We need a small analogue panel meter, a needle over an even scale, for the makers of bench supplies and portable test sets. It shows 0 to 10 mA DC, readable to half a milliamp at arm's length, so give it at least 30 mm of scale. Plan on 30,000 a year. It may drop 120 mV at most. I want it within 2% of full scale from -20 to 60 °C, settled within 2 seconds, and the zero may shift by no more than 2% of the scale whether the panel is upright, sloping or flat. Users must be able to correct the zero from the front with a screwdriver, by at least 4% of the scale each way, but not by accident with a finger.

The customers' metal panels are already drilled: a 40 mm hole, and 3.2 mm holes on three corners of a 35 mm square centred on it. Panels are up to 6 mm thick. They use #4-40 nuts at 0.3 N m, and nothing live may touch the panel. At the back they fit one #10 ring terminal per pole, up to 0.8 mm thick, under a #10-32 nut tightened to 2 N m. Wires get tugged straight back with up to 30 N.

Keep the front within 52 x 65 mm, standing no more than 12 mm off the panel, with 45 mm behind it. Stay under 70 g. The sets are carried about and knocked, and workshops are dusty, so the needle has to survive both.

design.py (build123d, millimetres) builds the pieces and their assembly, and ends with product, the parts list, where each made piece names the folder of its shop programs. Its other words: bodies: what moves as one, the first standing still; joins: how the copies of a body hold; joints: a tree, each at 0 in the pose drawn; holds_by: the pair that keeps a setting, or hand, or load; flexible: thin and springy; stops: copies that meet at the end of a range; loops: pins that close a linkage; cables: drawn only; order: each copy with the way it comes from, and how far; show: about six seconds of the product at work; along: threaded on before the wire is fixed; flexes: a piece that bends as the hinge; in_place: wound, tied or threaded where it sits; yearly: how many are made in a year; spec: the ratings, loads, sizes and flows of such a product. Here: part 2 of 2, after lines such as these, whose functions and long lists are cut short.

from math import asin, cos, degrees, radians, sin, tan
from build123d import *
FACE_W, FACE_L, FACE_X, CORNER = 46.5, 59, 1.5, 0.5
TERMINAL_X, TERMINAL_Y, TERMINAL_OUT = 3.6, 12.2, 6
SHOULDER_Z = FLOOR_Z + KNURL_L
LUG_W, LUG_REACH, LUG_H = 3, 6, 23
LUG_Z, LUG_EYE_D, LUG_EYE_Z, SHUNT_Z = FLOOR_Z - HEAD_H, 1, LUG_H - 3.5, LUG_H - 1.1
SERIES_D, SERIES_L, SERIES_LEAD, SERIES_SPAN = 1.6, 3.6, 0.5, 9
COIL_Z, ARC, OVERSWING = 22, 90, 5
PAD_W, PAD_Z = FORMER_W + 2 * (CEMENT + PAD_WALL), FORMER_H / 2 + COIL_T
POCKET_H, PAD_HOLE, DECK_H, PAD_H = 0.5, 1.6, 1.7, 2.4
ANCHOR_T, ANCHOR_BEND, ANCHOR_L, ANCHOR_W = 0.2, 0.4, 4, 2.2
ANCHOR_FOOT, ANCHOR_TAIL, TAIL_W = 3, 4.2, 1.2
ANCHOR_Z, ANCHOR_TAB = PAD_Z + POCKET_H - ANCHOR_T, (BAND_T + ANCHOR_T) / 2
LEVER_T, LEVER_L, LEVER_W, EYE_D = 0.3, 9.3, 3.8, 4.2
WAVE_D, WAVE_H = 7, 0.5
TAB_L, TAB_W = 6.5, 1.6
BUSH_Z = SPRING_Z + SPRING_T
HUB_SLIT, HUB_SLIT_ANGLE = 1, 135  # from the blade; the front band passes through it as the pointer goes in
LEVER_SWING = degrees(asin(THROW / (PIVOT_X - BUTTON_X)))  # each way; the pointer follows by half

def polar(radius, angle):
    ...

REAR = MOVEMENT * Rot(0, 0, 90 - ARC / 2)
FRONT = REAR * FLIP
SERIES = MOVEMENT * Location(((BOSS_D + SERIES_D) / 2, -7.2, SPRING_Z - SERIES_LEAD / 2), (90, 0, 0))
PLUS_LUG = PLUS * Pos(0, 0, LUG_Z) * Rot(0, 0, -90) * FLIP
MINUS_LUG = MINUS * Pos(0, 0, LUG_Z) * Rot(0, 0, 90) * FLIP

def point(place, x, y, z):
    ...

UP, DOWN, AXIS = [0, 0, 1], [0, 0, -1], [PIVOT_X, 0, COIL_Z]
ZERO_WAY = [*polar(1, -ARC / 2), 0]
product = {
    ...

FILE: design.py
    "cables": [
        # The leads: from the front spring's tab to the plus lug, and from the series resistor to the minus lug
        {"d": 0.8, "finish": "red plastic", "through": [
            ["lever", point(FRONT, 0, 0.5 - TAB_L, BUSH_Z + 0.4), [0, 1, 0]], ["case", [-5, 11, 10], [1, 0, 0.5]],
            ["case", [2, 10.5, 14], [1, -0.5, 0.5]], ["case", point(PLUS_LUG, LUG_REACH, 0, LUG_EYE_Z), [0, -1, 0]]]},
        {"d": 0.8, "finish": "black plastic", "through": [
            ["case", point(SERIES, 0.3, 0, SERIES_SPAN / 2 - 0.5), [0.5, 0, -1]], ["case", [1.5, -11.5, 22], DOWN],
            ["case", point(MINUS_LUG, LUG_REACH, 0, LUG_EYE_Z), [0, 1, 0]]]},
        # The coil's two ends, soldered to the anchors' tails
        *[{"d": 0.08, "finish": "copper", "through": [
            ["coil", point(end, -5, 0, PAD_Z), way], ["coil", point(end, -ANCHOR_TAIL, 0, ANCHOR_Z + ANCHOR_T / 2), [*polar(1, 90 - ARC / 2), 0]]]}
          for end, way in ((FRONT, DOWN), (REAR, UP))],
    ],
    "order": [
        {"put": ["Mounting stud-1", "Mounting stud-2", "Mounting stud-3"]},
        {"put": ["Case-1"], "from": DOWN, "travel": 40},  # it is moulded round the studs, and has no way in
        *[{"group": pole, "steps": [{"put": [f"Terminal stud-{n}"]}, {"put": [f"Solder lug-{n}"], "from": DOWN, "travel": 15}]}
          for n, pole in ((1, "plus"), (2, "minus"))],
        *[{"put": [pole], "from": DOWN, "travel": 45} for pole in ("@plus", "@minus")],
        {"put": ["Terminal washer-1", "Terminal washer-3"], "from": UP, "travel": 10},
        {"put": ["Terminal washer-2", "Terminal washer-4"], "from": UP, "travel": 10},
        {"put": ["Terminal nut-1", "Terminal nut-2"], "from": UP, "travel": 10},
        {"group": "core", "steps": [
            {"put": ["Core magnet-1"]},
            *[{"put": [f"Pole shoe-{n}"], "from": [0, side, 0], "travel": 10} for n, side in ((1, -1), (2, 1))]]},
        # Each band is soldered to its anchor on the open bench; its other end stays straight until it is laid over the spring
        *[{"group": end, "steps": [{"put": [f"Anchor-{n}"]}, {"put": [f"Taut band-{n}"], "from": [*polar(-1, 90 - ARC / 2), 0], "travel": 10},
                                   {"put": [f"Insulator-{n}"], "from": way, "travel": 15}]}
          for n, end, way in ((1, "front end", DOWN), (2, "rear end", UP))],
        {"group": "coil", "steps": [
            {"put": ["Former-1"]},
            {"put": ["Coil-1"], "in_place": "wound"},
            *[{"put": [end], "from": way, "travel": 5} for end, way in (("@front end", DOWN), ("@rear end", UP))]]},
        # Spring and lever are soldered on a pin, away from the plastic; the bushing slides in raised, and drops into the keyhole
        {"group": "adjuster", "steps": [{"put": ["Zero lever-1"]}, {"put": ["Tension spring-1"], "from": DOWN, "travel": 10}]},
        {"group": "front support", "steps": [
            {"put": ["@adjuster"]},
            {"put": ["Bushing-1"], "path": [[0, 0, -WAVE_H - LEVER_T - 0.05], [*polar(10, -ARC / 2), 0]]},
            {"put": ["Wave washer-1"], "from": UP, "travel": 10}]},
        {"group": "rear support", "steps": [
            {"put": ["Bushing-2"]},
            {"put": ["Tension spring-2"], "from": ZERO_WAY, "travel": 10}]},
        {"group": "movement", "steps": [
            {"put": ["Frame-1"]},
            {"put": ["@core"], "from": [1, 0, 0], "travel": 20},
            {"put": ["@coil"], "from": ZERO_WAY, "travel": 25},  # a jig centres it, and the bands are drawn through the arms
            {"put": ["Return ring-1"], "from": DOWN, "travel": 20},
            # The slit in the hub leads, and passes over the front band
            {"put": ["Pointer-1"], "path": [[0, 0, DECK_H - PAD_H - 0.2], [*polar(-20, -ARC / 2 - HUB_SLIT_ANGLE), 0]]},
            *[{"put": [f"Balance weight-{n}"], "from": [*polar(1, -ARC / 2 - 90 * n), 0], "travel": 15} for n in (1, 2, 3)],
            # The supports go on over the bands, which are then soldered along the springs' middles; the weights are slid to balance
            *[{"put": [support], "from": way, "travel": 15} for support, way in (("@front support", DOWN), ("@rear support", UP))],
            {"put": ["Series resistor-1"], "from": [1, 0, 0], "travel": 15}]},
        {"put": ["@movement"], "from": DOWN, "travel": 40},
        {"put": ["Frame screw-1", "Frame screw-2"], "from": DOWN, "travel": 40},
        {"put": ["Shunt resistor-1"], "from": DOWN, "travel": 15},  # the leads' free ends are soldered with it
        {"put": ["Dial-1"], "path": [[0, 0, -0.4], [35, 0, 0]]},
        {"put": ["Dial screw-1", "Dial screw-2"], "from": DOWN, "travel": 10},
        {"group": "button", "steps": [{"put": ["Zero button-1"]}, {"put": ["O-ring-1"], "from": UP, "travel": 12}]},
        {"group": "cover", "steps": [
            {"put": ["Bezel-1"]},
            {"put": ["Window-1"], "from": DOWN, "travel": 10},
            {"put": ["@button"], "from": DOWN, "travel": 12}]},
        {"put": ["@cover"], "from": DOWN, "travel": 15},  # with the lever in the middle, and the button's slot along it
    ],

    "show": [
        {"move": {"reading": ARC / 2}, "seconds": 1}, {"move": {"reading": ARC}, "seconds": 1}, {"move": {"reading": 0}, "seconds": 1.5},
        {"move": {"zero": 90, "reading": LEVER_SWING / 2}, "seconds": 0.8}, {"move": {"zero": -90, "reading": -LEVER_SWING / 2}, "seconds": 1.2},
        {"move": {"zero": 0, "reading": 0}, "seconds": 0.8},
    ],
    # Volts and watts are the meter's own drop and loss at 10 mA; the load is a pull on a wire
    "spec": {"volts": 0.1, "watts": 0.001, "celsius": [-20, 60], "size": [FACE_W, FACE_L, SHOULDER_Z + TERMINAL_OUT], "grams": 55,
             "loads": [{"on": "Terminal stud-1", "newtons": 30, "way": UP}]},
}
